We need a motorised linear slide for a customer who builds clean assembly lines for medical disposables. It will carry fixtures between stations, lying flat, two shifts a day, in an ISO Class 5 room, so it mustn't shed dust. They have 10 mm extraction tube at every station. Stroke is 550 mm, load 75 kg sitting low and central on the table, top speed 1 m/s. The full loaded stroke should take no more than a second, and it should return to a station within 0.02 mm. People will set it up wrongly, so a full-speed run into either end shouldn't wreck it. Greasing has to be possible without taking covers off.

It must fit a bay 1,050 mm long and 300 mm wide including the motor, cables aside, with the table top no more than 120 mm above the frame. Keep it under 25 kg. Their frame has two rows of five M8 screws coming up from below, rows 136 mm apart, 180 mm pitch, plus two 8 mm dowels 540 mm apart, centred in one row. They also insist on their stock servo: 400 W, 200 V, 1.27 N m at 3,000 rpm, 3.8 N m peak, no brake, 60 mm flange, 50 mm pilot, four M5 holes on a 70 mm circle, shaft 14 x 30. Body is 64 mm square and 124 mm long.

Plan on 600 a year, with other strokes to follow from the same design. It's an upper-middle product: they'll pay for clean and accurate, not for show. We have the usual machine-builder's set-up: sheet metal, welding, machining, printing and an assembly room, with outside suppliers for castings, mouldings, profiles, forgings, plating and standard motion parts.

---

**1. What the motor has to move**

Full stroke in 1 s at 1 m/s leaves 0.45 s for each ramp, so 2.2 m/s². The moving mass is 75 kg of load, about 4 kg of carriage, and the rotating parts. Those come to about 1.75 x 10⁻⁴ kg m², which at 20 mm a turn feels like 1.75 x 10⁻⁴ x (2π/0.02)² = 17 kg. In all 96 kg, so 96 x 2.2 = 211 N plus friction. The hardest case is a runaway: ½ x 96 x 1² = 48 J into an end stop.

**2. Screw, not a toothed belt, moves the carriage**

A belt round a 28-tooth, 5 mm pitch pulley moves 140 mm a turn. The given motor would then pull only 2π x 1.27/0.14 = 57 N, so it needs a reducer of about 7:1, with its backlash and length. Belt stretch also works against 0.02 mm.

A ball screw of 20 mm lead gives 1 m/s at exactly 3,000 rpm. Its thrust is 2π x 1.27/0.02 x 0.87 = 347 N rated and 1,040 N peak.

The screw is 20 mm in diameter with a 17 mm root. Over 822 mm between bearings, fixed at one end and supported at the other, it whirls at about 4,750 rpm. Eighty per cent of that is 3,800 rpm, above the 3,000 needed.

**3. The motor lies beside the body**

In line, the body (858), end plate and elbow (34), about 50 for a coupling and the motor (124) make 1,066 mm, which misses the bay. Above the body, the motor stands in the load's way; below it, the table rises past the height limit. So it lies alongside, 125 mm from the screw and 8 mm clear of the body.

Two 28-tooth pulleys and a 15 mm wide belt, 390 mm long (2 x 125 + 28 x 5), link them 1:1. Peak belt pull is 3.8/0.0223 = 170 N. I tension each span to 90 N, which leaves about 5 N on the slack side at peak torque.

The motor slides ±2 mm. A cone-point screw bears on a 45° ramp of the plate that holds the motor screws and drives the motor outward. Keyless bushes grip both shafts, rated 30 and 35 N m. Only the screw's pulley has flanges, so the endless belt slides onto the motor's.

**4. Body and guides**

The base is extruded aluminium: 2,550 mm² x 858 mm x 2.7 g/cm³ = 5.9 kg. The same section in steel adds 11 kg and breaks the mass limit. Milling it from a 170 x 30 plate turns half of an 11.8 kg blank into chips, and other strokes only need another saw length. As extruded it isn't straight enough for rails, so the rail seats are milled.

Two size 20 rails stand 104 mm apart with four blocks, 71 mm apart along the travel. The load is 750/4 = 188 N a block. One rail sits against a shoulder; the other has 0.5 mm of freedom, so the two don't fight.

**5. Thrust bearings at one end, a floating bearing at the other**

A preloaded pair of 7002 bearings takes thrust at the motor end. At the tail a sealed 6002 slides in its bore, with 1 mm to the bore's floor and 1 mm from the screw's tip to the end plate. Both blocks stand on two dowels, one in a round hole and one in a slot, so the dowel spacing can vary. The nut has 0.4 mm of diametral float in the carriage and is tightened only when both bearings hold the screw.

**6. Keeping dust in**

Bellows folded to a sixth of 550 mm need 92 mm at each end. That fits the bay, but the folds flex and rub on every stroke, which sheds dust.

Instead a 70 x 0.15 mm stainless strip covers the 56 mm slot, held by magnetic tape. A roller in the table lifts it and one in each end cap lays it down, so nothing rubs along it. The load passes out sideways beneath the lifted part. Cap rollers hold the strip 0.8 mm off the covers.

Extraction leaves through an elbow in the end plate and a 9 mm way in the tail block. A slot in the motor plate joins the belt case, and two 13 mm vents let air through the carriage.

**7. Ends of travel, grease and wiring**

The drive's limits keep to the stroke. Limit sensors trip 3 mm beyond it and two urethane buffers at each end start at 6 mm. At home, cap and strip clamp would meet 13.7 mm after that. I estimate that a pair of 90 Shore A stops 48 J in 12.2 mm at 10 kN. But a drive that still pushes adds 1,040 N x 12.2 mm = 13 J, which would use about 1.3 of the 1.5 mm left. So the buffers are 95 Shore A, which I take as half as stiff again: a pair can take 1.5 x 48 = 72 J in the same 12.2 mm, against the 61 J needed, at no more than 15 kN. The spinning screw adds its own push there: 17/96 of 15 kN plus 1,040 N of drive, about 3.7 kN on the thrust bearings.

With the carriage at the far end and the extraction tube moved aside, a grease gun reaches two nipples, 85 mm deep, through plugged M20 ports. They feed all four guide blocks and the nut. No nipple reaches the screw's end bearings, so these are greased for life: the 6002 has its own seals, and the 7002 pair runs between two lip seals.

No cable moves. Motor, encoder and three sensors plug in outside the body, and an earth screw sits in the motor plate.

**8. How the pieces are made**

- Base, side covers, carriage: extruded 6063, then machined and anodised. The two covers share one profile.
- Bearing blocks, end caps, motor and end plates: milled 6061.
- Pulleys: turned 6061, teeth milled.
- Retainer, spacers, cover posts: turned steel. Roller axles: turned stainless. Rollers: turned acetal, one bearing pressed in and one free to slide.
- Belt cover, table cover, sensor flag, pulley flanges: laser-cut 5052, bent where needed. Strip clamps are stainless; the motor nut plate is mild steel.
- Bought: motor, screw and nut, rails and blocks, bearings, seals, belt, bushes, strip, tape, buffers, sensors, fittings.

**9. Assembly**

1. Screw down the rails; dowel and bolt on the drive block with its bearings.
2. Run on the guide blocks and fit the carriage.
3. Pass the screw through and tighten its locknut.
4. Slide on the tail block, drive its dowels from above, fit its bearing, then tighten the nut flange.
5. Fit cords and side covers.
6. Fit the motor unit, pulleys and belt; tension it and close the case.
7. Fit end plate, elbow and port plugs.
8. Fit lift roller, strip, caps, table cover and clamps.
9. Fit sensors and flag, then plug in.

For service, the belt case opens with four screws.

**10. Check against the brief**

- Stroke 550 mm, 1 m/s: met; the screw has speed in hand.
- Loaded stroke in 1 s: met by calculation, 211 N against 347 N rated, which leaves 136 N for friction; the peak is 1,040 N.
- 75 kg: 188 N a block at rest, and tipping on the ramps adds to it; guide and screw life over two shifts to be worked out from the load ratings, then tested.
- Return within 0.02 mm: not shown. At the far end the screw grows 0.009 mm per °C, so just over 2 °C uses it up. Its warming and the play in nut and belt must be worked out, then tested; if they come to more, the carriage needs a linear scale.
- Length: met, 951 mm of 1,050 over screw heads and elbow.
- Width: met, 268 mm of 300 from belt case to sensors.
- Height: met, 106 mm of 120.
- Mass: estimated at 20 to 22 kg against 25; to be weighed.
- M8 frame holes (rows 136 mm apart, 180 mm pitch), motor and 10 mm tube: met. The base's two holes for the frame's dowels are 540 mm apart but both round; one must become a slot along the row to take up the frame's tolerance.
- ISO Class 5: to be tested with extraction running.
- Greasing with covers on: met for guide blocks and nut; the screw's end bearings have no grease point and are greased for life. Before release that life must be worked out for two shifts a day.
- Run into an end: to be tested. By estimate the buffers keep 1.5 mm in hand even if the drive still pushes. Their harder urethane raises the force, so before release the guide blocks must be checked for the load's tipping at 15 kN, the bearing blocks' bolts and dowels for the same force, and the thrust bearings for 3.7 kN.
- Other strokes: met for the profiles; a longer screw whirls sooner, so past about 650 mm of stroke it must be thicker or run slower.
- Cost at 600 a year: not costed; it needs quotes for three extrusion dies and the bought parts.

Weak spots:

- Covers 0.45 mm high and rollers 0.3 mm low use 0.75 of the strip's 0.8 mm gap. The 0.05 mm left is unproven until the first covers and caps are measured; if it closes, the caps' axle seats must be cut deeper.
- Stopping from 250 mm/s in the 3 mm between limit and buffer takes 10.4 m/s², nearly all that peak thrust gives, so the instructions hold homing and jogging to 100 mm/s, which takes 1.7 m/s².
- With no brake, the slide is for level use only.

design.py (build123d, millimetres) builds the pieces and their assembly, and ends with product, the parts list, where each made piece names the folder of its shop programs. Its other words: bodies: what moves as one, the first standing still; joins: how the copies of a body hold; joints: a tree, each at 0 in the pose drawn; stops: copies that meet at the end of a range; couples: gears, screws, belts and cables; cables: drawn only; order: each copy with the way it comes from, and how far; show: about six seconds of the product at work; bends: pressed aside as the other moves; in_place: wound, tied or threaded where it sits; carries: the load of its use; yearly: how many are made in a year; spec: the ratings, loads, sizes and flows of such a product; drives: what moves each axis; tools: tool points with their payload; unit: two parts of one bought reducer or screw. Part 1 of 2:

FILE: design.py
"""Clean-room ball-screw slide: 170 wide, 550 stroke, 400 W servo folded beside the body.

x runs along the travel from the inner face of the motor plate, y = 0 is the screw, z = 0 the underside.
"""
from math import acos, asin, atan2, cos, degrees, hypot, pi, radians, sin, sqrt, tan

from build123d import *


# ---- Axis
STROKE = 550
OVERTRAVEL = 6  # to the buffer at each end
AXIS_Z = 45.5
LEAD = 20

# ---- Body
BODY_L = 858
BODY_W = 170
BODY_H = 83
BODY_R = 4
SIDE_Y = BODY_W / 2
WALL_Y = 74  # inner face of base wall and side cover
SEAM_Z = 30
FOOT_Z, FOOT_IN = 12, 8
LINE_Z = 18
EDGE, FINE_EDGE = 0.5, 0.3  # chamfers and lead-ins

# ---- Base
SEAT_Z = 18  # rails and bearing blocks
SHOULDER_H = 3
CHANNEL_Y, CHANNEL_Z = 28, 8
RELIEF_Y, RELIEF_H = 26, 1
SOLE_Y = 76
BASE_VOID_Y, BASE_VOID_W, BASE_VOID_H = 43.5, 7, 10
CORD_D, CORD_Y, CORD_GROOVE_W, CORD_GROOVE_H = 2, 82, 2.4, 1.6
MOUNT_Y, MOUNT_PITCH, MOUNT_COUNT, MOUNT_DEPTH = 68, 180, 5, 13  # M8 for the user's frame
MOUNT_DOWEL_D, MOUNT_DOWEL_DEPTH, MOUNT_DOWEL_SPAN = 8, 10, 540
BASE_END_Y, BASE_END_Z = 68, 11  # M6 for the plates

# ---- Side covers and strip
SLOT_Y = 28
ROOF_T, HAUNCH, COVER_PLAY = 3.5, 3, 0.2
COVER_VOID_Y0, COVER_VOID_Y1, COVER_VOID_Z0, COVER_VOID_Z1 = 75.6, 83.2, 42, 75.5
TSLOT_Z, TSLOT_MOUTH = 36.5, 3.5
TSLOT_LIP, TSLOT_W, TSLOT_H = 1.4, 6, 2.2  # takes DIN 562 M3 square nuts
COVER_SCREW_X, COVER_SCREW_PITCH, COVER_SCREW_Y = 148, 300, 78
NOTCH_W, NOTCH_Z = 7.4, 79
TAPE_Y, TAPE_W, TAPE_T = 32, 5, 1.5
STRIP_W, STRIP_T = 70, 0.15
CLAMP_L, CLAMP_T, CLAMP_R, CLAMP_OVERHANG = 19, 4, 2, 1
CLAMP_W, CLAMP_SCREW_Y, CLAMP_PLAY = 96, 41, 0.3

# ---- Size 20 profile rails, 20 x 15, with blocks drilled M5 on 32 x 32
RAIL_Y, RAIL_L, RAIL_W, RAIL_H, RAIL_PITCH, RAIL_HOLES = 52, 760, 20, 15, 60, 13
RAIL_WEB = 6.5  # under the screw heads
GUIDE_L, GUIDE_STEEL_L, GUIDE_W, GUIDE_H, GUIDE_SKIRT = 67, 48, 42, 28, 6
GUIDE_HOLES, GUIDE_THREAD, GUIDE_X, GUIDE_CAP_DROP = 32, 7, 35.5, 0.3
FREE_SIDE = 0.5  # the second rail and its blocks stand clear of their shoulders

# ---- Carriage
HOME_X = 154
TABLE_L, TABLE_Z, TABLE_GAP = 140, 106, 0.7
TABLE_W = 124
KEEL_Y, KEEL_Z, NECK_Y, WING_T = 30, 22.5, 27, 19
PAD_Y, LEDGE_Z, TUNNEL_Y, TUNNEL_Z = 44, 102.5, 36, 95
RAMP_ANGLE, RAMP_END_Z = 12, 85
TROUGH_L, TROUGH_Z, TROUGH_R = 18, 86.5, 4
AXLE_SLOT_W, AXLE_SLOT_R = 6.1, 2.2
CORE_D, NUT_SEAT_L = 34, 47
NUT_FLOAT = 0.4  # the nut finds the screw's line, between both bearings, before its flange is tightened
VENT_D, VENT_Y, VENT_Z = 13, 13, 73
ACCESS_D = 9.5
LOAD_PITCH, LOAD_Y, LOAD_DEPTH = 30, 53, 14  # M8 for the load
LOAD_DOWEL_D, LOAD_DOWEL_DEPTH = 6, 8
SIDE_HOLE_X, SIDE_HOLE_Z, SIDE_HOLE_DEPTH = 25, 91.5, 8
SHEET_T, BEND_R = 1.2, 1.2
LID_T, LID_PLAY, LID_SCREW_X, LID_SCREW_Y = 1.5, 0.3, 62, 40
CAP_L, CAP_Z0, CAP_Z1, CAP_R, CAP_TOP_R = 45, 85, 105, 2, 1
CAP_WALL, CHEEK_Y, CAP_POCKET_R = 3, 38, 5.5
CAP_SCREW_Y, CAP_SCREW_Z, CAP_SCREW_GRIP, CAP_DOWEL_Z = 54, 98.5, 25, 90
CAP_SEAT_Y, CAP_RELIEF_L, CAP_RELIEF_W = 46, 11, 4.6  # the axle's seats in the cheeks; a cross slot frees their end faces
CAP_AXLE_HOLE = 4.3  # ISO 273 fine
ROLLER_X = 93
ROLLER_D, ROLLER_BORE, LIFT_Z = 13, 8, 94.5
# Covers and base are up to 0.45 high as extruded; guides, dowels and axle seats set a roller up to 0.3 low.
ROLLER_GAP, STRIP_RUN = 0.8, 25  # a cap roller holds the strip this far off the covers, and it lands this far on
MR106 = (6, 10, 3)  # roller bearing: bore, outside, width
ROLLER_PRESS = 0.06  # of the locating bearing's outer ring in the acetal
ROLLER_FLOAT = 0.4  # room behind the other outer ring, on which the roller slides as it warms
GLUE_GAP, AXLE_END_PLAY = 0.03, 0.1  # inner ring on its journal; cap axle between its seats
AXLE_D, LIFT_AXLE_L, AXLE_FLAT, AXLE_FLAT_Y, AXLE_SCREW_Y = 7, 85, 1.5, 35.5, 39

# ---- Greasing: at the end of the stroke a gun reaches two DIN 71412 nipples through plugged ports in the end plate.
# Each feeds a gallery in its wing of the carriage, and from there two guide blocks; the rear one feeds the ball nut too.
GALLERY_Y, GALLERY_D, NUT_WAY_X = 61, 5, 43
GUIDE_FEED_D, NUT_FEED_D = 2, 3  # a short and a long throttle, which share the grease about evenly
GREASE_RING, GREASE_RING_ROOM = (4, 1.5), 1.2  # O-ring at each outlet: bore and cord, squeezed by a fifth
GREASE_PORT_D, GREASE_PORT_PITCH, GREASE_PORT_KEY = 20, 1.5, 10  # M20 x 1.5 passes a 15 mm coupler

# ---- Ball screw 20 x 20 with a DIN 69051 form B nut
SCREW_D, SCREW_TURNS, BALL_R, SCREW_ROOT = 20, 40, 1.7, 17
JOURNAL_D, SCREW_SEAT_D, LOCK_PITCH = 15, 12, 1
NUT_D, NUT_L, NUT_FLANGE_D, NUT_FLANGE_T, NUT_FLATS, NUT_PCD = 36, 55, 58, 10, 44, 47
NUT_ANGLES, NUT_FEED_ANGLE = (0, 45, 135, 180, 225, 315), 22.5
BEARING = (15, 32, 9)  # 7002 and 6002: bore, outside, width
SEAL = (20, 26, 4)
SPACER_L = 10
LOCKNUT_D, LOCKNUT_L, LOCKNUT_FLATS, PAD_T = 25, 8, 22, 1
CIRCLIP_GROOVE_D, CIRCLIP_T, TAIL_STUB = 14.3, 1, 4  # DIN 471
TAIL_FLOAT = 1  # the tail bearing's outer ring slides as the screw warms
RETAINER_D, RETAINER_T, SPIGOT_L, RETAINER_BORE, RETAINER_PCD = 56, 4.5, 4.8, 22, 44
RETAINER_GAP = 0.8  # under its flange, so that the screws clamp the outer rings whatever their width
SLIP = 0.04  # play of a pilot

# ---- Bearing blocks
BLOCK_L, BLOCK_Y, BLOCK_CORE_D, TAIL_BORE_L = 48, 52, 24, 15
BLOCK_POCKET_X, BLOCK_POCKET_L, BLOCK_POCKET_W, BLOCK_POCKET_DEPTH, BLOCK_POCKET_R = 32, 24, 46, 18, 5.5
BLOCK_BOLT_X, BLOCK_BOLT_Y, BLOCK_BOLT_GRIP = (21, 39), 34, 45
DOWEL_D, DOWEL_L, DOWEL_X, DOWEL_WAY_D = 5, 16, 9, 6
DOWEL_SLOT_L, DOWEL_SLOT_W = 5.5, 5.02  # for the second dowel of a pair, in the blocks and the caps
PULL_DOWEL_PRESS = 0.01  # m6 in its reamed holes
PLATE_SCREW_Y, PLATE_SCREW_DZ = 44, 15
BUFFER_D, BUFFER_STUD, BUFFER_Y, BUFFER_Z = 20, 10, 42, 56

# ---- End plate and suction elbow (1/4 pipe thread, 10 mm tube)
END_T, END_Z = 10, 1
END_NOTCH_W, END_NOTCH_R = 7, 2.2
END_NOTCH_IN = 5
PORT_Z = 50
PORT_Y, PORT_D, PORT_PITCH, PORT_L, SUCTION_WAY_D = -24, 13.16, 1.337, 8, 9
ELBOW_HEX, ELBOW_HEX_L, ELBOW_D, ELBOW_L = 17, 6.5, 16.5, 24
ELBOW_REACH, ELBOW_BORE, TUBE_D = 22, 8, 10

# ---- Motor: 60 frame, pilot 50, four holes on a 70 circle, shaft 14 x 30
MOTOR_Y = -125
MOTOR_FLANGE, MOTOR_FLANGE_T, MOTOR_NECK_L, MOTOR_BODY, MOTOR_L, MOTOR_END_R = 60, 6.5, 8, 62, 123.5, 4
MOTOR_BAND, MOTOR_BAND_X, MOTOR_BAND_L, FLUTE_R = 64, 83, 3, 5.5
MOTOR_PAD_W, POWER_X, POWER_L, ENCODER_X, ENCODER_L = 25, 72, 15, 114, 7.5
MOTOR_PILOT, MOTOR_PILOT_L, MOTOR_PCD, MOTOR_SHAFT_D, MOTOR_SHAFT_L = 50, 3, 70, 14, 30
ROTOR_D, ROTOR_X0, ROTOR_X1, ROTOR_END = 28, 18, 72, 105
POWER_GLAND_D, POWER_LEAD_D, ENCODER_GLAND_L, ENCODER_GLAND_W, ENCODER_LEAD_D = 9.5, 6, 6.5, 8.5, 5
SOCKET_H, SOCKET_DEPTH, SOCKET_WALL, SOCKET_KEY, SOCKET_PLAY = 5, 10, 1.5, 1.5, 0.2
LATCH_W, LATCH_T, LATCH_GAP, LATCH_ROOM, LATCH_ROOT = 2, 1, 0.5, 2.5, 1.5
BARB_Z, BARB_L, BARB_H, THUMB_W, THUMB_H = -1.5, 1.5, 0.5, 6, 3.5  # a thumb on the tab lifts the barb out of its window
HOOD_H, GLAND_H = 4, 5
CABLE_L = 25  # the motor's and the sensors' cables run on to the user's cabinet; drawn cut off

# ---- Belt case
PLATE_T, CASE_H, CASE_DEPTH = 13, 90, 44
CASE_Y0 = -170
POST_DZ = 18
POST_Y, POST_HEX, POST_STUD = (-162, 31), 7, 8
POST_RELIEF_D, POST_RELIEF_L = 2.9, 1.5
CORNER_GAP, BEND_RELIEF = 0.2, 0.5
TENSION_TRAVEL, PILOT_PLAY = 4, 0.1
NUT_PLATE, NUT_PLATE_T, NUT_PLATE_R, NUT_PLATE_BORE, NUT_PLATE_PLAY = 61, 5, 6, 40, 0.5
NUT_POCKET_DEPTH, NUT_POCKET_IN = 8, 45  # the pocket reaches this far from the motor toward the screw
WEDGE_L = 8  # the nut plate's 45 degree ramp, on which the tension screw's cone drives the motor outward
TENSION_X, TENSION_IN, TENSION_SCREW_L, TENSION_TIP = -8, 36, 16, 1.2
AIR_SLOT_L, AIR_SLOT_W, AIR_SLOT_Z = 20, 6, 11  # suction for the belt case
EARTH_Z, EARTH_WASHER = 80, (4.3, 8, 0.5)  # DIN 6798 A: bore, outside, thickness

# ---- Belt stage, HTD 5M
TEETH, BELT_PITCH, BELT_W, BELT_BACK, BELT_TOOTH_H, BELT_TOOTH_W, CORD_DEPTH = 28, 5, 15, 1.7, 2.05, 3, 0.57
GROOVE_R, GROOVE_H, TOOTH_R = 1.65, 2.2, 0.45
PULLEY_FACE, PULLEY_BORE, PULLEY_SPIGOT = 17, 26, 36
FLANGE_D, FLANGE_T, FLANGE_PLAY = 49, 1.5, 0.3
RIM_BORE, RIM_D, RIM_H = 32, 38, 1  # rolled over the flange
BELT_X = -24.5
BUSH_COLLAR_D, BUSH_COLLAR_T, BUSH_PCD = 31, 2.5, 23
BUSH_GRIP = 0.04  # by which a tightened bush presses into shaft and pulley

# ---- Sensors, set along the rear T-slot, and their flag on the table's rear side
SENSOR_L, SENSOR_W, SENSOR_H, SENSOR_GAP, FORK_H = 10, 13.4, 12, 6, 9
SENSOR_EAR_T, SENSOR_EAR_W, SENSOR_SCREW_X, LIMIT_TRIP = 3, 6, 9.5, 3
SLOT_NUT, SLOT_NUT_T = 5.5, 1.8  # DIN 562 M3
FLAG_L, FLAG_Z, FLAG_TOP_Z, FLAG_TIP_Z = 64, 84.5, 98, 44
M8_L, M8_THREAD, M8_BORE, M8_PIN_R = 8, 6, 6, 1.7  # M8 three-pole connector, IEC 61076-2-104
PLUG_D, PLUG_NUT_L, PLUG_L, PLUG_REACH, LEAD_D = 10, 8, 16, 18, 3.5  # its angled cable half

# ---- Metric screws
PITCH = {3: 0.5, 4: 0.7, 5: 0.8, 6: 1, 8: 1.25}
TAP_DRILL = {3: 2.5, 4: 3.3, 5: 4.2, 6: 5, 8: 6.8}
CLEARANCE = {3: 3.4, 4: 4.5, 5: 5.5, 6: 6.6}
COUNTERBORE = {4: 8, 6: 11}
HEAD_D = {3: 5.5, 4: 7, 5: 8.5, 6: 10}
KEY = {3: 2.5, 4: 3, 5: 4, 6: 5}
COUNTERSINK_D, HEAD_SINK = 9, 6.5  # ISO 10642 M4; ISO 4762 M6
DEPTH = {"rail": 11.5, "bolt": 12, "cover": 12.5, "plate": 14.5, "nut": 12, "cap": 11.5, "small": 6.5,
         "clamp": 10, "retainer": 9, "buffer": 11.5, "axle": 10.5, "post": 9.5, "grease": 8}  # tapped depths

# ---- Worked out
UP, DOWN, AHEAD, BACK, REAR, FRONT = (0, 0, 1), (0, 0, -1), (1, 0, 0), (-1, 0, 0), (0, 1, 0), (0, -1, 0)
ON, UNDER = (Align.CENTER, Align.CENTER, Align.MIN), (Align.CENTER, Align.CENTER, Align.MAX)
BOTH = (-1, 1)
ROOF_Z = BODY_H - ROOF_T
BLOCK_NECK_Y = SLOT_Y - COVER_PLAY
SHOULDER_Y = RAIL_Y + RAIL_W / 2
WING_Z = SEAT_Z + GUIDE_H
DATUM_Y = RAIL_Y - GUIDE_W / 2
WING_Y = RAIL_Y + GUIDE_W / 2
ROLLER_Z = BODY_H + ROLLER_GAP + STRIP_T + ROLLER_D / 2
LOCATING_SEAT, FLOATING_SEAT = (MR106[1] - ROLLER_PRESS, MR106[2]), (MR106[1], MR106[2] + ROLLER_FLOAT)  # in a roller: bore, depth
AXLE_JOURNAL = MR106[0] - GLUE_GAP
CAP_AXLE_L = 2 * CAP_SEAT_Y - AXLE_END_PLAY
CAP_AXLE_X = ROLLER_X - TABLE_L / 2
BUFFER_L = HOME_X - TABLE_L / 2 - OVERTRAVEL - BLOCK_L
CASE_W, CASE_Y = SIDE_Y - CASE_Y0, (SIDE_Y + CASE_Y0) / 2
POST_L = CASE_DEPTH - SHEET_T
PITCH_R = TEETH * BELT_PITCH / pi / 2
PULLEY_R = PITCH_R - CORD_DEPTH
PULLEY_L = PULLEY_FACE + 2 * FLANGE_T
PAIR_X = SPIGOT_L - RETAINER_GAP
PAIR_END_X = PAIR_X + 2 * BEARING[2]
SEAL_END_X = PAIR_END_X + 1 + SEAL[2]
THREAD_X0 = PAIR_END_X + SPACER_L
THREAD_X1 = THREAD_X0 + SCREW_TURNS * LEAD
TAIL_X = BODY_L - TAIL_BORE_L + TAIL_FLOAT
LOCKNUT_X = PAIR_X - SPACER_L
SEAT_X = BELT_X + PULLEY_L / 2
MOTOR_HOLE = MOTOR_PCD / 2 / sqrt(2)
BUSH_SUNK = PULLEY_L / 2 + BUSH_COLLAR_T - BELT_X - MOTOR_SHAFT_L  # the motor's bush lies wholly on its shaft
NUT_POCKET_OUT = (NUT_PLATE + NUT_PLATE_PLAY + TENSION_TRAVEL) / 2
TENSION_TIP_Z = AXIS_Z + NUT_PLATE - TENSION_IN + TENSION_TIP / 2
GUIDE_FEED_X = (GUIDE_L + GUIDE_STEEL_L) / 4  # from a block's middle to the grease port in its inner end cap
GREASE_RING_D = GREASE_RING[0] + 2 * GREASE_RING[1]
FORK_Y = SIDE_Y + SENSOR_W / 2


def row(middle, pitch, count):
    return [middle + pitch * (k - (count - 1) / 2) for k in range(count)]


def polar(radius, angle):
    return radius * cos(radians(angle)), radius * sin(radians(angle))


RAIL_SCREWS = [(x, s * RAIL_Y) for s in BOTH for x in row(BODY_L / 2, RAIL_PITCH, RAIL_HOLES)]
MOUNT_HOLES = [(x, s * MOUNT_Y) for s in BOTH for x in row(BODY_L / 2, MOUNT_PITCH, MOUNT_COUNT)]
MOUNT_DOWELS = [(x, -MOUNT_Y) for x in row(BODY_L / 2, MOUNT_DOWEL_SPAN, 2)]
COVER_SCREWS_X = [COVER_SCREW_X + k * COVER_SCREW_PITCH for k in range(3)]
CLAMPS_X = [CLAMP_PLAY + CLAMP_L / 2, BODY_L + CLAMP_OVERHANG - CLAMP_L / 2]
BLOCK_BOLTS = [(x, s * BLOCK_BOLT_Y) for x in BLOCK_BOLT_X for s in BOTH]
BASE_BOLTS = BLOCK_BOLTS + [(BODY_L - x, y) for x, y in BLOCK_BOLTS]
DOWELS = [(DOWEL_X, s * BLOCK_BOLT_Y) for s in BOTH]
TAIL_DOWELS = [(BODY_L - x, y) for x, y in DOWELS]
SENSORS_X = [HOME_X - FLAG_L / 2 - LIMIT_TRIP, HOME_X + FLAG_L / 2, HOME_X + FLAG_L / 2 + STROKE + LIMIT_TRIP]
SENSOR_SCREWS_X = [x + a * SENSOR_SCREW_X for x in SENSORS_X for a in BOTH]
GUIDES = [(a * GUIDE_X, s * RAIL_Y) for s in BOTH for a in BOTH]
GUIDE_SCREWS = [(x + a * GUIDE_HOLES / 2, y + b * GUIDE_HOLES / 2) for x, y in GUIDES for a in BOTH for b in BOTH]
ACCESS_HOLES = [(x, y) for x, y in GUIDE_SCREWS if abs(y) < RAIL_Y]
LOAD_HOLES = [(x, s * LOAD_Y) for s in BOTH for x in row(0, LOAD_PITCH, 4)]
LID_SCREWS = [(a * LID_SCREW_X, s * LID_SCREW_Y) for s in BOTH for a in BOTH]
GUIDE_FEEDS = [(a * (GUIDE_X - GUIDE_FEED_X), s * RAIL_Y) for s in BOTH for a in BOTH]
NUT_FEED = polar(NUT_PCD / 2, NUT_FEED_ANGLE)
GALLERY_Z = AXIS_Z + NUT_FEED[1]
CROSS_WAYS = [(x, 1 if y > 0 else -1, WING_Y - abs(y) + NUT_FEED_D / 2) for x, y in [*GUIDE_FEEDS, (NUT_WAY_X, NUT_FEED[0])]]  # x, side, depth
# Patterns on faces square to the travel, as (y, z)
NUT_SCREWS = [(y, AXIS_Z + z) for y, z in (polar(NUT_PCD / 2, a) for a in NUT_ANGLES)]
RETAINER_SCREWS = [(y, AXIS_Z + z) for y, z in (polar(RETAINER_PCD / 2, a) for a in range(45, 360, 90))]
BLOCK_FACE_SCREWS = [(s * PLATE_SCREW_Y, AXIS_Z + a * PLATE_SCREW_DZ) for s in BOTH for a in BOTH]
BASE_END_SCREWS = [(s * BASE_END_Y, BASE_END_Z) for s in BOTH]
PLATE_SCREWS = BLOCK_FACE_SCREWS + BASE_END_SCREWS
BUFFERS = [(s * BUFFER_Y, BUFFER_Z) for s in BOTH]
CAP_SCREWS = [(s * CAP_SCREW_Y, CAP_SCREW_Z) for s in BOTH]
CAP_DOWELS = [(s * CAP_SCREW_Y, CAP_DOWEL_Z) for s in BOTH]
GALLERIES = [(s * GALLERY_Y, GALLERY_Z) for s in BOTH]
MOTOR_HOLES = [(s * MOTOR_HOLE, a * MOTOR_HOLE) for s in BOTH for a in BOTH]
MOTOR_SCREWS = [(MOTOR_Y + y, AXIS_Z + z) for y, z in MOTOR_HOLES]
POSTS = [(y, AXIS_Z + a * POST_DZ) for y in POST_Y for a in BOTH]


# ---------------------------------------------------------------- Features

def at(point, way):
    """A place whose z axis points the given way."""
    return Plane(point, z_dir=way).location


def level(points, z, way=UP):
    """Places of an (x, y) pattern on a level face."""
    return [at((x, y, z), way) for x, y in points]


def across(points, x, way):
    """Places of a (y, z) pattern on a face square to the travel."""
    return [at((x, y, z), way) for y, z in points]


def drill(places, d, depth):
    with Locations(*places):
        Cylinder(d / 2, depth, align=UNDER, mode=Mode.SUBTRACT)


def tap(places, size, depth):
    """Blind threads, drilled two pitches deeper."""
    drill(places, size, depth)
    drill(places, TAP_DRILL[size], depth + 2 * PITCH[size])


def seat(places, d, depth):
    """A bore with its lead-in."""
    drill(places, d, depth)
    with Locations(*places):
        Cone(d / 2 - EDGE, d / 2 + EDGE, 2 * EDGE, align=UNDER, mode=Mode.SUBTRACT)


def dowel_slot(wider=0):
    with BuildSketch() as slot:
        SlotOverall(DOWEL_SLOT_L + 2 * wider, DOWEL_SLOT_W + 2 * wider)
    return slot.sketch


def dowel_seats(hole, slot, depth):
    """A reamed hole locates the piece. A slot along y, in line with it, stops it turning and takes up the dowels' distance."""
    seat([hole], DOWEL_D, depth)
    mouth = Plane(slot.position, x_dir=REAR, z_dir=-slot.z_axis.direction)
    extrude(mouth * dowel_slot(), depth, mode=Mode.SUBTRACT)
    extrude(mouth * dowel_slot(EDGE), EDGE, taper=45, mode=Mode.SUBTRACT)


def counterbore(places, size, sink, depth):
    drill(places, COUNTERBORE[size], sink)
    drill(places, CLEARANCE[size], depth)


def mirrored(half):
    """An outline from its right half."""
    return half + [(-u, v) for u, v in reversed(half)]


def corners(sketch, *points):
    return [v for v in sketch.vertices() if any(hypot(abs(v.X) - u, v.Y - w) < 0.01 for u, w in points)]


def turned(*points):
    """Half section (radius, z) of a round piece."""
    with BuildSketch(Plane.XZ) as half:
        Polygon(*points, align=None)
    return half.sketch


def hexagon(flats, z=0, rotation=0):
    with BuildSketch(Plane.XY.offset(z)) as nut:
        RegularPolygon(flats / 2, 6, major_radius=False, rotation=rotation)
    return nut.sketch


# ---------------------------------------------------------------- Body

def base_section():
    heel = 0.9
    with BuildSketch() as section:
        Polygon(*mirrored([
            (RELIEF_Y - RELIEF_H, RELIEF_H), (RELIEF_Y, 0), (SOLE_Y, 0),
            (SIDE_Y - FOOT_IN * (1 - heel / FOOT_Z), heel), (SIDE_Y, FOOT_Z),
            (SIDE_Y, LINE_Z - EDGE), (SIDE_Y - EDGE, LINE_Z), (SIDE_Y, LINE_Z + EDGE),
            (SIDE_Y, SEAM_Z - EDGE), (SIDE_Y - EDGE, SEAM_Z), (WALL_Y, SEAM_Z),
            (WALL_Y, SEAT_Z + SHOULDER_H), (SHOULDER_Y, SEAT_Z + SHOULDER_H), (SHOULDER_Y, SEAT_Z),
            (CHANNEL_Y, SEAT_Z), (CHANNEL_Y, CHANNEL_Z)]), align=None)
        fillet(corners(section, (CHANNEL_Y, CHANNEL_Z)), 3)
        with Locations(*[(s * CORD_Y, SEAM_Z) for s in BOTH]):
            Rectangle(CORD_GROOVE_W, 2 * CORD_GROOVE_H, mode=Mode.SUBTRACT)
        with Locations(*[(s * BASE_VOID_Y, SEAT_Z / 2) for s in BOTH]):
            RectangleRounded(BASE_VOID_W, BASE_VOID_H, 2, mode=Mode.SUBTRACT)
    return section.sketch


def make_base():
    with BuildPart() as base:
        extrude(Plane.YZ * base_section(), BODY_L)
        with Locations((BODY_L / 2, SHOULDER_Y, SEAT_Z)):
            Box(BODY_L, 2 * FREE_SIDE, SHOULDER_H, align=ON, mode=Mode.SUBTRACT)
        tap(level(RAIL_SCREWS, SEAT_Z), 5, DEPTH["rail"])
        tap(level(BASE_BOLTS, SEAT_Z), 6, DEPTH["bolt"])
        seat(level(DOWELS + TAIL_DOWELS, SEAT_Z), DOWEL_D, DOWEL_L / 2)
        tap(level([(x, s * COVER_SCREW_Y) for x in COVER_SCREWS_X for s in BOTH], SEAM_Z), 4, DEPTH["cover"])
        tap(level(MOUNT_HOLES, 0, DOWN), 8, MOUNT_DEPTH)
        seat(level(MOUNT_DOWELS, 0, DOWN), MOUNT_DOWEL_D, MOUNT_DOWEL_DEPTH)
        tap(across(BASE_END_SCREWS, 0, BACK) + across(BASE_END_SCREWS, BODY_L, AHEAD), 6, DEPTH["plate"])
    return base.part


def cover_section():
    low, high = TSLOT_Z - TSLOT_MOUTH / 2, TSLOT_Z + TSLOT_MOUTH / 2
    with BuildSketch() as section:
        Polygon((WALL_Y, SEAM_Z), (SIDE_Y - EDGE, SEAM_Z), (SIDE_Y, SEAM_Z + EDGE),
                (SIDE_Y, low - EDGE), (SIDE_Y - EDGE, low), (SIDE_Y - TSLOT_LIP, low),
                (SIDE_Y - TSLOT_LIP, high), (SIDE_Y - EDGE, high), (SIDE_Y, high + EDGE),
                (SIDE_Y, BODY_H), (SLOT_Y, BODY_H), (SLOT_Y, ROOF_Z),
                (WALL_Y - HAUNCH, ROOF_Z), (WALL_Y, ROOF_Z - HAUNCH), align=None)
        fillet(corners(section, (SIDE_Y, BODY_H)), BODY_R)
        with Locations((SIDE_Y - TSLOT_LIP - TSLOT_H / 2, TSLOT_Z)):
            Rectangle(TSLOT_H, TSLOT_W, mode=Mode.SUBTRACT)
        with Locations((TAPE_Y, BODY_H)):
            Rectangle(TAPE_W + 0.2, 2 * TAPE_T, mode=Mode.SUBTRACT)
        with Locations((COVER_VOID_Y0, COVER_VOID_Z0)):
            RectangleRounded(COVER_VOID_Y1 - COVER_VOID_Y0, COVER_VOID_Z1 - COVER_VOID_Z0, 0.6, align=Align.MIN, mode=Mode.SUBTRACT)
    return section.sketch


def make_rear_cover():
    with BuildPart() as cover:
        extrude(Plane.YZ.offset(COVER_PLAY) * cover_section(), BODY_L - 2 * COVER_PLAY)
        with BuildSketch(Plane.XY.offset(NOTCH_Z)):
            with Locations(*[(x, SIDE_Y) for x in COVER_SCREWS_X]):
                SlotCenterToCenter(2 * (SIDE_Y - COVER_SCREW_Y), NOTCH_W, rotation=90)
        extrude(amount=BODY_H - NOTCH_Z, mode=Mode.SUBTRACT)
        drill(level([(x, COVER_SCREW_Y) for x in COVER_SCREWS_X], NOTCH_Z), CLEARANCE[4], NOTCH_Z - SEAM_Z)
        drill(level([(x, CLAMP_SCREW_Y) for x in CLAMPS_X], BODY_H), CLEARANCE[4], ROOF_T)
    return cover.part


def make_front_cover():
    with BuildPart() as cover:
        mirror(make_rear_cover(), Plane.XZ)
    return cover.part


def end_plate_blank():
    foot = SIDE_Y - FOOT_IN * (1 - END_Z / FOOT_Z)
    with BuildSketch() as outline:
        Polygon(*mirrored([(foot, END_Z), (SIDE_Y, FOOT_Z), (SIDE_Y, BODY_H)]), align=None)
        fillet(corners(outline, (SIDE_Y, BODY_H)), BODY_R)
        fillet(corners(outline, (foot, END_Z)), BODY_R)
    return outline.sketch


def end_plate_outline():
    with BuildSketch() as outline:
        add(end_plate_blank())
        with Locations(*[(s * SIDE_Y, TSLOT_Z) for s in BOTH]):  # the T-slot nuts go in here
            RectangleRounded(2 * END_NOTCH_IN, END_NOTCH_W, END_NOTCH_R, mode=Mode.SUBTRACT)
        fillet(corners(outline, *[(SIDE_Y, TSLOT_Z + a * END_NOTCH_W / 2) for a in BOTH]), EDGE)
    return outline.sketch


def make_end_plate():
    with BuildPart() as plate:
        extrude(Plane.YZ * end_plate_outline(), END_T)
        counterbore(across(PLATE_SCREWS, END_T, AHEAD), 6, HEAD_SINK, END_T)
        drill(across([(PORT_Y, PORT_Z)], END_T, AHEAD), PORT_D, END_T)
        drill(across(GALLERIES, END_T, AHEAD), GREASE_PORT_D, END_T)
    return plate.part


def make_strip_clamp():
    with BuildPart() as clamp:
        with BuildSketch():
            RectangleRounded(CLAMP_L, CLAMP_W, CLAMP_R)
        extrude(amount=CLAMP_T)
        with Locations(*[(0, s * CLAMP_SCREW_Y, CLAMP_T) for s in BOTH]):
            CounterSinkHole(CLEARANCE[4] / 2, COUNTERSINK_D / 2, counter_sink_angle=90)
    return clamp.part


def strip_slope():
    """Angle at which the strip runs from under a cap roller to over the lift roller."""
    rise = LIFT_Z - ROLLER_Z
    return degrees(atan2(rise, ROLLER_X) + asin((ROLLER_D + STRIP_T) / hypot(rise, ROLLER_X)))


def make_sealing_strip():
    # It is laid without tension and bends in long curves, at some 200 MPa; drawn straight from roller to roller
    slope = radians(strip_slope())
    with BuildPart() as strip:
        with BuildSketch(Plane.XZ):
            with BuildLine():
                for rise in (0, STRIP_T):
                    over, under = ROLLER_D / 2 + rise, ROLLER_D / 2 + STRIP_T - rise
                    crest = [(HOME_X + a * over * sin(slope), LIFT_Z + over * cos(slope)) for a in BOTH]
                    ThreePointArc(crest[0], (HOME_X, LIFT_Z + over), crest[1])
                    for a, top, end in zip(BOTH, crest, (EDGE, BODY_L - EDGE)):
                        x = HOME_X + a * ROLLER_X
                        foot = (x - a * under * sin(slope), ROLLER_Z - under * cos(slope))
                        Line(top, foot)
                        RadiusArc(foot, (x, ROLLER_Z - under), -a * under)
                        Polyline((x, ROLLER_Z - under), (x + a * STRIP_RUN, BODY_H + rise), (end, BODY_H + rise))
                for end in (EDGE, BODY_L - EDGE):
                    Line((end, BODY_H), (end, BODY_H + STRIP_T))
            make_face()
        extrude(amount=STRIP_W / 2, both=True)
    return strip.part


# ---------------------------------------------------------------- Bearing blocks

def block_section():
    """Its neck fills the slot between the side covers, under the strip's clamp."""
    with BuildSketch() as section:
        Polygon(*mirrored([(BLOCK_Y, SEAT_Z), (BLOCK_Y, ROOF_Z), (BLOCK_NECK_Y, ROOF_Z), (BLOCK_NECK_Y, BODY_H)]), align=None)
        with Locations((0, AXIS_Z)):
            Circle(BLOCK_CORE_D / 2, mode=Mode.SUBTRACT)
    return section.sketch


def block_pocket():
    with BuildSketch(Plane.XY.offset(BODY_H)) as pocket:
        with Locations((BLOCK_POCKET_X, 0)):
            RectangleRounded(BLOCK_POCKET_L, BLOCK_POCKET_W, BLOCK_POCKET_R)
    return pocket.sketch


def block_holes(clamp_x, dowels):
    """What both bearing blocks have; x runs inward from the face on the plate. The first dowel is on the datum rail's side."""
    extrude(block_pocket(), -BLOCK_POCKET_DEPTH, mode=Mode.SUBTRACT)
    counterbore(level(BLOCK_BOLTS, ROOF_Z), 6, ROOF_Z - SEAT_Z - BLOCK_BOLT_GRIP, ROOF_Z - SEAT_Z)
    tap(level([(clamp_x, s * CLAMP_SCREW_Y) for s in BOTH], ROOF_Z), 4, DEPTH["clamp"])
    tap(across(BLOCK_FACE_SCREWS, 0, BACK), 6, DEPTH["plate"])
    tap(across(BUFFERS, BLOCK_L, AHEAD), 6, DEPTH["buffer"])
    dowel_seats(*level(dowels, SEAT_Z, DOWN), DOWEL_L / 2 + 1)


def make_drive_block():
    with BuildPart() as block:
        extrude(Plane.YZ * block_section(), BLOCK_L)
        block_holes(CLAMPS_X[0], DOWELS)
        seat(across([(0, AXIS_Z)], 0, BACK), BEARING[1], PAIR_END_X)
        seat(across([(0, AXIS_Z)], PAIR_END_X, BACK), SEAL[1], SEAL_END_X - PAIR_END_X)
        tap(across(RETAINER_SCREWS, 0, BACK), 4, DEPTH["retainer"])
    return block.part


def make_tail_block():
    """It slides on along the screw, so its dowels are driven from above."""
    with BuildPart() as block:
        extrude(Plane.YZ * block_section(), BLOCK_L)
        block_holes(BODY_L - CLAMPS_X[1], DOWELS[::-1])
        seat(across([(0, AXIS_Z)], 0, BACK), BEARING[1], TAIL_BORE_L)
        drill(level(DOWELS, ROOF_Z), DOWEL_WAY_D, ROOF_Z - SEAT_Z - DOWEL_L / 2 - 1)
        drill(across([(-PORT_Y, PORT_Z)], 0, BACK), SUCTION_WAY_D, BLOCK_L)
    return block.part


def make_retainer():
    """z = 0 is the flange's inner face; the spigot presses the outer rings and the rim pilots the motor plate."""
    rim, spigot = (RETAINER_D - SLIP) / 2, (BEARING[1] - SLIP) / 2
    with BuildPart() as retainer:
        revolve(turned((RETAINER_BORE / 2, -SPIGOT_L), (spigot - EDGE, -SPIGOT_L), (spigot, EDGE - SPIGOT_L), (spigot, 0),
                       (rim, 0), (rim, RETAINER_T - EDGE), (rim - EDGE, RETAINER_T), (RETAINER_BORE / 2, RETAINER_T)), Axis.Z)
        seat(level([(0, 0)], RETAINER_T), SEAL[1], SEAL[2])
        with PolarLocations(RETAINER_PCD / 2, 4, 45):
            Hole(CLEARANCE[4] / 2)
    return retainer.part


def make_spacer():
    bore, rim = (JOURNAL_D + SLIP) / 2, SEAL[0] / 2
    with BuildPart() as spacer:
        revolve(turned((bore, 0), (rim, 0), (rim, SPACER_L), (bore, SPACER_L)), Axis.Z)
        chamfer(spacer.edges().filter_by(GeomType.CIRCLE), FINE_EDGE)
    return spacer.part


# ---------------------------------------------------------------- Carriage

def carriage_section():
    under = BODY_H + TABLE_GAP
    with BuildSketch() as section:
        Polygon(*mirrored([
            (KEEL_Y, KEEL_Z), (KEEL_Y, WING_Z - SHOULDER_H - 1), (DATUM_Y, WING_Z - SHOULDER_H), (DATUM_Y, WING_Z),
            (WING_Y, WING_Z), (WING_Y, WING_Z + WING_T), (NECK_Y, WING_Z + WING_T), (NECK_Y, under),
            (TABLE_W / 2, under), (TABLE_W / 2, TABLE_Z), (PAD_Y, TABLE_Z), (PAD_Y, LEDGE_Z),
            (TUNNEL_Y, LEDGE_Z), (TUNNEL_Y, TUNNEL_Z)]), align=None)
        fillet(corners(section, (KEEL_Y, KEEL_Z), (NECK_Y, WING_Z + WING_T)), 3)
        fillet(corners(section, (NECK_Y, under)), 1)
        with Locations((0, AXIS_Z)):
            Circle(CORE_D / 2, mode=Mode.SUBTRACT)
        with Locations(*[(s * VENT_Y, VENT_Z) for s in BOTH]):  # air passes here instead of lifting the strip
            Circle(VENT_D / 2, mode=Mode.SUBTRACT)
        with Locations(*GALLERIES):
            Circle(GALLERY_D / 2, mode=Mode.SUBTRACT)
    return section.sketch


def cross_way_mouths():
    return [at((x, s * WING_Y, GALLERY_Z), (0, s, 0)) for x, s, _ in CROSS_WAYS]


def make_carriage():
    end, under = TABLE_L / 2, BODY_H + TABLE_GAP
    ramp_top = end - (TUNNEL_Z - RAMP_END_Z) / tan(radians(RAMP_ANGLE))
    with BuildPart() as carriage:
        extrude(Plane.YZ * carriage_section(), end, both=True)
        with Locations((0, DATUM_Y, WING_Z)):
            Box(TABLE_L, 2 * FREE_SIDE, SHOULDER_H + 1, align=UNDER, mode=Mode.SUBTRACT)
        # The strip's way: two ramps, the trough of the lift roller, the slots of its axle
        with BuildSketch(Plane.XZ):
            for a in BOTH:
                Polygon((a * ramp_top, TUNNEL_Z), (a * end, RAMP_END_Z), (a * end, TUNNEL_Z), align=None)
        extrude(amount=TUNNEL_Y, both=True, mode=Mode.SUBTRACT)
        with BuildSketch(Plane.XY.offset(TROUGH_Z)):
            RectangleRounded(TROUGH_L, 2 * TUNNEL_Y, TROUGH_R)
        extrude(amount=TUNNEL_Z - TROUGH_Z, mode=Mode.SUBTRACT)
        with BuildSketch(Plane.XY.offset(LIFT_Z - AXLE_JOURNAL / 2)):
            RectangleRounded(AXLE_SLOT_W, 2 * PAD_Y, AXLE_SLOT_R)
        extrude(amount=TABLE_Z - TUNNEL_Z, mode=Mode.SUBTRACT)
        drill(level([(0, s * AXLE_SCREW_Y) for s in BOTH], LIFT_Z), 3, LIFT_Z - under)
        # Guide blocks and ball nut
        drill(level(GUIDE_SCREWS, WING_Z + WING_T), CLEARANCE[5], WING_T)
        drill(level(ACCESS_HOLES, LEDGE_Z), ACCESS_D, LEDGE_Z - under)
        seat(across([(0, AXIS_Z)], end, AHEAD), NUT_D + NUT_FLOAT, NUT_SEAT_L)
        tap(across(NUT_SCREWS, end, AHEAD), 6, DEPTH["nut"])
        # Grease ways: from each gallery across to the rail's middle or the nut's flange, and out through a throttle
        drill(across(GALLERIES, end, AHEAD) + across(GALLERIES, -end, BACK) + cross_way_mouths(), 6, DEPTH["grease"])
        for mouth, (_, _, depth) in zip(cross_way_mouths(), CROSS_WAYS):
            drill([mouth], GALLERY_D, depth)
        drill(level(GUIDE_FEEDS, WING_Z, DOWN), GUIDE_FEED_D, GALLERY_Z - WING_Z)
        nut_feed = across([(NUT_FEED[0], GALLERY_Z)], end, AHEAD)
        drill(nut_feed, NUT_FEED_D, end - NUT_WAY_X)
        drill(nut_feed, GREASE_RING_D, GREASE_RING_ROOM)
        # Table cover and caps
        tap(level(LID_SCREWS, LEDGE_Z), 3, DEPTH["small"])
        tap(across(CAP_SCREWS, end, AHEAD) + across(CAP_SCREWS, -end, BACK), 4, DEPTH["cap"])
        seat(across(CAP_DOWELS, end, AHEAD) + across(CAP_DOWELS, -end, BACK), DOWEL_D, DOWEL_L / 2)
        # The user's holes, and the flag's on either side
        tap(level(LOAD_HOLES, TABLE_Z), 8, LOAD_DEPTH)
        seat(level([(0, s * LOAD_Y) for s in BOTH], TABLE_Z), LOAD_DOWEL_D, LOAD_DOWEL_DEPTH)
        tap([at((a * SIDE_HOLE_X, s * TABLE_W / 2, SIDE_HOLE_Z), (0, s, 0)) for a in BOTH for s in BOTH], 4, SIDE_HOLE_DEPTH)
    return carriage.part


def cap_outline():
    with BuildSketch() as outline:
        Rectangle(CAP_L, TABLE_W, align=(Align.MIN, Align.CENTER))
        fillet(outline.vertices().group_by(Axis.X)[-1], CAP_R)
    return outline.sketch


def make_cap():
    """x runs outward from the table's end."""
    with BuildPart() as cap:
        extrude(Plane.XY.offset(CAP_Z0) * cap_outline(), CAP_Z1 - CAP_Z0)
        fillet([e for e in cap.edges().group_by(Axis.Z)[-1] if e.center().X > 1], CAP_TOP_R)
        with BuildSketch(Plane.XY.offset(CAP_Z0)):
            RectangleRounded(2 * (CAP_L - CAP_WALL), 2 * CHEEK_Y, CAP_POCKET_R)
        extrude(amount=CAP_Z1 - CAP_WALL - CAP_Z0, mode=Mode.SUBTRACT)
        with BuildSketch(Plane.XY.offset(CAP_Z0)):  # the strip presses the axle up against the floor of these seats
            with Locations((CAP_AXLE_X, 0)):
                Rectangle(MR106[0], 2 * CAP_SEAT_Y)
            with Locations(*[(CAP_AXLE_X, s * (CAP_SEAT_Y - CAP_RELIEF_W / 2)) for s in BOTH]):
                RectangleRounded(CAP_RELIEF_L, CAP_RELIEF_W, AXLE_SLOT_R)
        extrude(amount=ROLLER_Z + AXLE_JOURNAL / 2 - CAP_Z0, mode=Mode.SUBTRACT)
        drill([at((CAP_AXLE_X, TABLE_W / 2, ROLLER_Z), REAR)], CAP_AXLE_HOLE, TABLE_W)
        counterbore(across(CAP_SCREWS, CAP_L, AHEAD), 4, CAP_L - CAP_SCREW_GRIP, CAP_L)
        dowel_seats(*across(CAP_DOWELS, 0, BACK), DOWEL_L / 2 + 1)
    return cap.part


def make_table_cover():
    with BuildPart() as lid:
        with BuildSketch():
            RectangleRounded(TABLE_L - 2 * LID_PLAY, 2 * (PAD_Y - LID_PLAY), 1)
            with Locations(*LID_SCREWS):
                Circle(CLEARANCE[3] / 2, mode=Mode.SUBTRACT)
        extrude(amount=LID_T)
    return lid.part


def make_strip_roller():
    """The bearing at +z locates it and the one at -z floats; it runs either way round."""
    with BuildPart() as roller:
        Cylinder(ROLLER_D / 2, STRIP_W)
        Hole(ROLLER_BORE / 2)
        drill(level([(0, 0)], STRIP_W / 2), *LOCATING_SEAT)
        drill(level([(0, 0)], -STRIP_W / 2, DOWN), *FLOATING_SEAT)
        ends = roller.edges().filter_by(GeomType.CIRCLE).group_by(Axis.Z)
        chamfer(ends[0] + ends[-1], FINE_EDGE)
    return roller.part


def axle_profile(length):
    journal, shoulder, end = AXLE_JOURNAL / 2, STRIP_W / 2 - MR106[2], length / 2
    half = [(AXLE_D / 2, shoulder), (journal, shoulder), (journal, end - FINE_EDGE), (journal - FINE_EDGE, end), (0, end)]
    return turned(*half, *[(r, -z) for r, z in reversed(half)])


def make_cap_axle():
    with BuildPart() as axle:
        revolve(axle_profile(CAP_AXLE_L), Axis.Z)
        tap([at((0, 0, a * CAP_AXLE_L / 2), (0, 0, a)) for a in BOTH], 4, DEPTH["axle"])
    return axle.part


def make_lift_axle():
    """The flats under the screw heads face +y."""
    with BuildPart() as axle:
        revolve(axle_profile(LIFT_AXLE_L), Axis.Z)
        with BuildSketch(Plane.XZ.offset(-AXLE_FLAT)):
            with Locations(*[(0, a * (AXLE_FLAT_Y + AXLE_D)) for a in BOTH]):
                Rectangle(AXLE_D, 2 * AXLE_D)
        extrude(amount=-AXLE_D, mode=Mode.SUBTRACT)
        drill([at((0, AXLE_FLAT, a * AXLE_SCREW_Y), REAR) for a in BOTH], CLEARANCE[3], AXLE_D)
    return axle.part


def angle_section(leg_u, leg_v):
    """A sheet bent square: the outside corner is the origin and the legs run along +u and +v."""
    with BuildSketch() as section:
        Polygon((0, 0), (leg_u, 0), (leg_u, SHEET_T), (SHEET_T, SHEET_T), (SHEET_T, leg_v), (0, leg_v), align=None)
        fillet(corners(section, (0, 0)), BEND_R + SHEET_T)
        fillet(corners(section, (SHEET_T, SHEET_T)), BEND_R)
    return section.sketch


def flag_screws(y):
    return [at((a * SIDE_HOLE_X, y, SIDE_HOLE_Z), REAR) for a in BOTH]


def make_sensor_flag():
    """From the table's side, out over the rear cover and down into the forks."""
    table, inside, outside, top = TABLE_W / 2, FORK_Y - SHEET_T / 2, FORK_Y + SHEET_T / 2, FLAG_Z + SHEET_T
    with BuildPart() as flag:
        with BuildSketch(Plane.YZ) as section:
            Polygon((table, FLAG_TOP_Z), (table, FLAG_Z), (inside, FLAG_Z), (inside, FLAG_TIP_Z), (outside, FLAG_TIP_Z),
                    (outside, top), (table + SHEET_T, top), (table + SHEET_T, FLAG_TOP_Z), align=None)
            fillet(corners(section, (table, FLAG_Z), (outside, top)), BEND_R + SHEET_T)
            fillet(corners(section, (table + SHEET_T, top), (inside, FLAG_Z)), BEND_R)
        extrude(amount=FLAG_L / 2, both=True)
        drill(flag_screws(table + SHEET_T), CLEARANCE[4], SHEET_T)
    return flag.part


# ---------------------------------------------------------------- Belt drive

def make_motor_plate():
    """x = 0 lies on the body; the belt side is at -x."""
    belt_side = Plane.YZ.offset(-PLATE_T)
    with BuildPart() as plate:
        with BuildSketch(belt_side):
            with Locations((CASE_Y, AXIS_Z)):
                Rectangle(CASE_W, CASE_H)
            with Locations((MOTOR_Y, AXIS_Z)):  # the motor slides here to tension the belt
                SlotCenterToCenter(TENSION_TRAVEL, MOTOR_PILOT + PILOT_PLAY, mode=Mode.SUBTRACT)
            with Locations(*MOTOR_SCREWS):
                SlotCenterToCenter(TENSION_TRAVEL, CLEARANCE[5], mode=Mode.SUBTRACT)
            with Locations((0, AIR_SLOT_Z)):
                SlotOverall(AIR_SLOT_L, AIR_SLOT_W, mode=Mode.SUBTRACT)
        extrude(amount=PLATE_T)
        with BuildSketch(belt_side):
            with Locations((MOTOR_Y - NUT_POCKET_OUT, AXIS_Z)):
                RectangleRounded(NUT_POCKET_OUT + NUT_POCKET_IN, NUT_PLATE + NUT_PLATE_PLAY, NUT_PLATE_R, align=(Align.MIN, Align.CENTER))
        extrude(amount=NUT_POCKET_DEPTH, mode=Mode.SUBTRACT)
        drill(level([(TENSION_X, MOTOR_Y + TENSION_IN)], AXIS_Z + CASE_H / 2), 5, CASE_H / 2)
        seat(across([(0, AXIS_Z)], 0, AHEAD), RETAINER_D, PLATE_T)
        counterbore(across(PLATE_SCREWS, -PLATE_T, BACK), 6, HEAD_SINK, PLATE_T)
        tap(across(POSTS, -PLATE_T, BACK), 4, DEPTH["post"])
        tap([at((-PLATE_T / 2, SIDE_Y, EARTH_Z), REAR)], 4, DEPTH["post"])
    return plate.part


def nut_plate_outline():
    """+x is toward the ball screw; the ramp is at that side's upper corner."""
    half = NUT_PLATE / 2
    with BuildSketch() as outline:
        Polygon((-half, -half), (half + WEDGE_L, -half), (half + WEDGE_L, half - WEDGE_L), (half, half), (-half, half), align=None)
        fillet([v for v in outline.vertices() if v.X < 0 or v.Y < 0], NUT_PLATE_R)
    return outline.sketch

def make_nut_plate():
    with BuildPart() as plate:
        extrude(nut_plate_outline(), NUT_PLATE_T)
        Hole(NUT_PLATE_BORE / 2)
        drill(level(MOTOR_HOLES, NUT_PLATE_T), 5, NUT_PLATE_T)
    return plate.part


def make_belt_cover():
    """A folded box: its face lies on z = 0 and its walls stand up. The end walls close over the long ones."""
    bend = BEND_R + SHEET_T
    with BuildPart() as cover:
        Box(CASE_W - 2 * bend, CASE_H - 2 * bend, SHEET_T, align=ON)
        for a in BOTH:
            long_wall = Plane((0, a * CASE_H / 2, 0), x_dir=(0, -a, 0), z_dir=(-a, 0, 0))
            end_wall = Plane((a * CASE_W / 2, 0, 0), x_dir=(-a, 0, 0), z_dir=(0, a, 0))
            for plane, bend_l, wall_l in ((long_wall, CASE_W - 2 * bend, CASE_W - 2 * (SHEET_T + CORNER_GAP)), (end_wall, CASE_H - 2 * bend, CASE_H)):
                extrude(plane * angle_section(2 * bend, 2 * bend), bend_l / 2, both=True)
                with Locations(plane * Pos(0, bend + BEND_RELIEF)):
                    Box(SHEET_T, CASE_DEPTH - bend - BEND_RELIEF, wall_l, align=(Align.MIN, Align.MIN, Align.CENTER))
        drill(level([(y - CASE_Y, z - AXIS_Z) for y, z in POSTS], SHEET_T), CLEARANCE[4], SHEET_T)
    return cover.part


def make_cover_post():
    with BuildPart() as post:
        extrude(hexagon(POST_HEX), POST_L)
        neck = POST_RELIEF_D / 2
        revolve(turned((0, 0), (neck, 0), (neck, -POST_RELIEF_L), (2, -POST_RELIEF_L), (2, EDGE - POST_STUD),
                       (2 - EDGE, -POST_STUD), (0, -POST_STUD)), Axis.Z)
        tap(level([(0, 0)], POST_L), 4, DEPTH["post"])
    return post.part


def tooth_points():
    """One pitch of the pulley, about a groove on +x: crest, round, groove, round, crest."""
    hollow, reach = Vector(PULLEY_R - GROOVE_H + GROOVE_R, 0), PULLEY_R - TOOTH_R
    angle = degrees(acos((hollow.X ** 2 + reach ** 2 - (GROOVE_R + TOOTH_R) ** 2) / (2 * hollow.X * reach)))
    flank = hollow + (Vector(polar(reach, angle)) - hollow).normalized() * GROOVE_R
    return [polar(PULLEY_R, -angle), (flank.X, -flank.Y), (PULLEY_R - GROOVE_H, 0), (flank.X, flank.Y),
            polar(PULLEY_R, angle), polar(PULLEY_R, 360 / TEETH - angle)]


def pulley_section():
    with BuildSketch() as section:
        with BuildLine():
            for k in range(TEETH):
                p = [Vector(point).rotate(Axis.Z, k * 360 / TEETH) for point in tooth_points()]
                RadiusArc(p[0], p[1], -TOOTH_R)
                ThreePointArc(p[1], p[2], p[3])
                RadiusArc(p[3], p[4], -TOOTH_R)
                RadiusArc(p[4], p[5], -PULLEY_R)
        make_face()
    return section.sketch


def make_pulley(rim_d=RIM_D, rim_h=RIM_H):
    """The screw's pulley, with its two rims rolled over the flanges."""
    with BuildPart() as pulley:
        extrude(pulley_section(), PULLEY_FACE / 2, both=True)
        Cylinder(PULLEY_SPIGOT / 2, PULLEY_L)
        ends = [at((0, 0, a * PULLEY_L / 2), (0, 0, a)) for a in BOTH]
        with Locations(*ends):
            Cylinder(rim_d / 2, rim_h, align=ON)
            Cylinder(RIM_BORE / 2, rim_h, align=ON, mode=Mode.SUBTRACT)
        seat(ends, PULLEY_BORE, PULLEY_L)
    return pulley.part


def make_motor_pulley():
    """Without flanges, so that the belt slides on. Its hub reaches into the nut plate, and the bush's collar seats in the recess."""
    end = PULLEY_L / 2
    with BuildPart() as pulley:
        extrude(pulley_section(), end, both=True)
        with Locations((0, 0, -end)):
            Cylinder(PULLEY_SPIGOT / 2, BUSH_SUNK, align=UNDER)
        drill(level([(0, 0)], end), RIM_BORE, BUSH_SUNK)
        seat(level([(0, 0)], end - BUSH_SUNK) + level([(0, 0)], -end - BUSH_SUNK, DOWN), PULLEY_BORE, PULLEY_L)
    return pulley.part


def make_pulley_flange():
    with BuildPart() as flange:
        Cylinder(FLANGE_D / 2, FLANGE_T)
        Hole((PULLEY_SPIGOT + FLANGE_PLAY) / 2)
    return flange.part


# ---------------------------------------------------------------- Bought units

def fluted(size, flute_r):
    """The motor's section, with room for the flange screws in its corners."""
    with BuildSketch() as section:
        Rectangle(size, size)
        with Locations(*[(y * 1.5, z * 1.5) for y, z in MOTOR_HOLES]):
            RectangleRounded(MOTOR_HOLE + 2 * flute_r, MOTOR_HOLE + 2 * flute_r, flute_r, mode=Mode.SUBTRACT)
        fillet([v for v in section.vertices() if max(abs(v.X), abs(v.Y)) > size / 2 - 0.01], 2)
    return section.sketch


def motor_side(x, out=0):
    """A place on the motor's outer side, with its z pointing away from it."""
    return Plane.XZ.offset(MOTOR_BODY / 2 + out).location * Pos(x, 0)


def socket_section(length, play=0):
    """Its two cut corners key the plug."""
    with BuildSketch() as section:
        Rectangle(length - 2 * SOCKET_WALL - play, MOTOR_PAD_W - 2 * SOCKET_WALL - play)
        chamfer(section.vertices().group_by(Axis.Y)[-1], SOCKET_KEY)
    return section.sketch


def make_servo_motor():
    with BuildPart() as motor:
        Box(MOTOR_L, MOTOR_BODY, MOTOR_BODY, align=(Align.MIN, Align.CENTER, Align.CENTER))
        fillet(motor.edges().group_by(Axis.X)[-1], MOTOR_END_R)
        extrude(Plane.YZ.offset(MOTOR_NECK_L) * fluted(MOTOR_BODY, FLUTE_R), MOTOR_L, mode=Mode.INTERSECT)
        extrude(Plane.YZ * fluted(MOTOR_FLANGE, FLUTE_R), MOTOR_NECK_L)
        extrude(Plane.YZ.offset(MOTOR_BAND_X) * fluted(MOTOR_BAND, FLUTE_R - 0.8), MOTOR_BAND_L)
        with BuildSketch(Plane.YZ):
            RectangleRounded(MOTOR_FLANGE, MOTOR_FLANGE, FLUTE_R)
        extrude(amount=MOTOR_FLANGE_T)
        with Locations(at((0, 0, 0), BACK)):
            Cylinder(MOTOR_PILOT / 2, MOTOR_PILOT_L, align=ON)
        drill(across(MOTOR_HOLES, 0, BACK), CLEARANCE[5], MOTOR_FLANGE_T)
        drill([at((-MOTOR_PILOT_L, 0, 0), BACK)], MOTOR_SHAFT_D + 0.1, ROTOR_END + MOTOR_PILOT_L + EDGE)
        drill([at((ROTOR_X0 - EDGE, 0, 0), BACK)], ROTOR_D + 1, ROTOR_X1 - ROTOR_X0 + 2 * EDGE)
        # Sockets for power and encoder, each with a window for its plug's barb
        for x, length in ((POWER_X, POWER_L), (ENCODER_X, ENCODER_L)):
            with Locations(motor_side(x)):
                Box(length, MOTOR_PAD_W, SOCKET_H, align=ON)
            extrude(motor_side(x, SOCKET_H) * socket_section(length), -SOCKET_DEPTH, mode=Mode.SUBTRACT)
            with Locations(motor_side(x, SOCKET_H + BARB_Z + SOCKET_PLAY / 2) * Pos(0, -MOTOR_PAD_W / 2)):
                Box(LATCH_W + SOCKET_PLAY, 2 * SOCKET_WALL, BARB_L + SOCKET_PLAY, align=UNDER, mode=Mode.SUBTRACT)
    return motor.part


def plug_body(length):
    """The hood stands on z = 0. A latch arm rises from the nose's tip, past the hood, to a thumb tab."""
    low, root, tab = SOCKET_WALL + (SOCKET_PLAY - MOTOR_PAD_W) / 2, LATCH_ROOT - SOCKET_DEPTH, HOOD_H + LATCH_GAP
    Box(length, MOTOR_PAD_W, HOOD_H, align=ON)
    extrude(socket_section(length, SOCKET_PLAY), -SOCKET_DEPTH)
    with Locations((0, low, root)):
        Box(LATCH_W + 2 * LATCH_GAP, 2 * (LATCH_T + LATCH_ROOM), HOOD_H - root, align=ON, mode=Mode.SUBTRACT)
    with BuildSketch(Plane.YZ) as arm:
        with Locations((low, 0)):
            Polygon((0, root), (LATCH_T, root), (LATCH_T, tab), (0, tab), (0, BARB_Z), (-BARB_H, BARB_Z), (0, BARB_Z - BARB_L), align=None)
    extrude(arm.sketch, LATCH_W / 2, both=True)
    with Locations((0, low + LATCH_T, tab)):
        Box(THUMB_W, 2 * LATCH_T, THUMB_H, align=(Align.CENTER, Align.MAX, Align.MIN))


def make_power_plug():
    with BuildPart() as plug:
        plug_body(POWER_L)
        Cylinder(POWER_GLAND_D / 2, HOOD_H + GLAND_H, align=ON)
    return plug.part


def make_encoder_plug():
    with BuildPart() as plug:
        plug_body(ENCODER_L)
        Box(ENCODER_GLAND_L, ENCODER_GLAND_W, HOOD_H + GLAND_H, align=ON)
    return plug.part


def make_servo_rotor():
    shaft, core = MOTOR_SHAFT_D / 2, ROTOR_D / 2
    with BuildPart() as rotor:
        revolve(turned((0, -MOTOR_SHAFT_L), (shaft - EDGE, -MOTOR_SHAFT_L), (shaft, EDGE - MOTOR_SHAFT_L), (shaft, ROTOR_X0), (core, ROTOR_X0),
                       (core, ROTOR_X1), (shaft, ROTOR_X1), (shaft, ROTOR_END), (0, ROTOR_END)), Axis.Z)
    return rotor.part


def make_timing_belt():
    """Round the pulleys at x = 0 and x = MOTOR_Y."""
    span = -MOTOR_Y
    teeth = [Pos(-k * BELT_PITCH, a * PULLEY_R) * Rot(0, 0, 90) for a in BOTH for k in range(1, span // BELT_PITCH)]
    teeth += [Pos(x, 0) * Rot(0, 0, start + k * 360 / TEETH) * Pos(PULLEY_R, 0) for x, start in ((0, -90), (MOTOR_Y, 90)) for k in range(TEETH // 2 + 1)]
    with BuildPart() as belt:
        with BuildSketch():
            with Locations((MOTOR_Y / 2, 0)):
                SlotCenterToCenter(span, 2 * (PULLEY_R + BELT_BACK + 1))
                SlotCenterToCenter(span, 2 * PULLEY_R, mode=Mode.SUBTRACT)
            with Locations(*teeth):
                SlotOverall(2 * BELT_TOOTH_H, BELT_TOOTH_W)
            with Locations((MOTOR_Y / 2, 0)):
                SlotCenterToCenter(span, 2 * (PULLEY_R + BELT_BACK), mode=Mode.INTERSECT)
        extrude(amount=BELT_W / 2, both=True)
    return belt.part
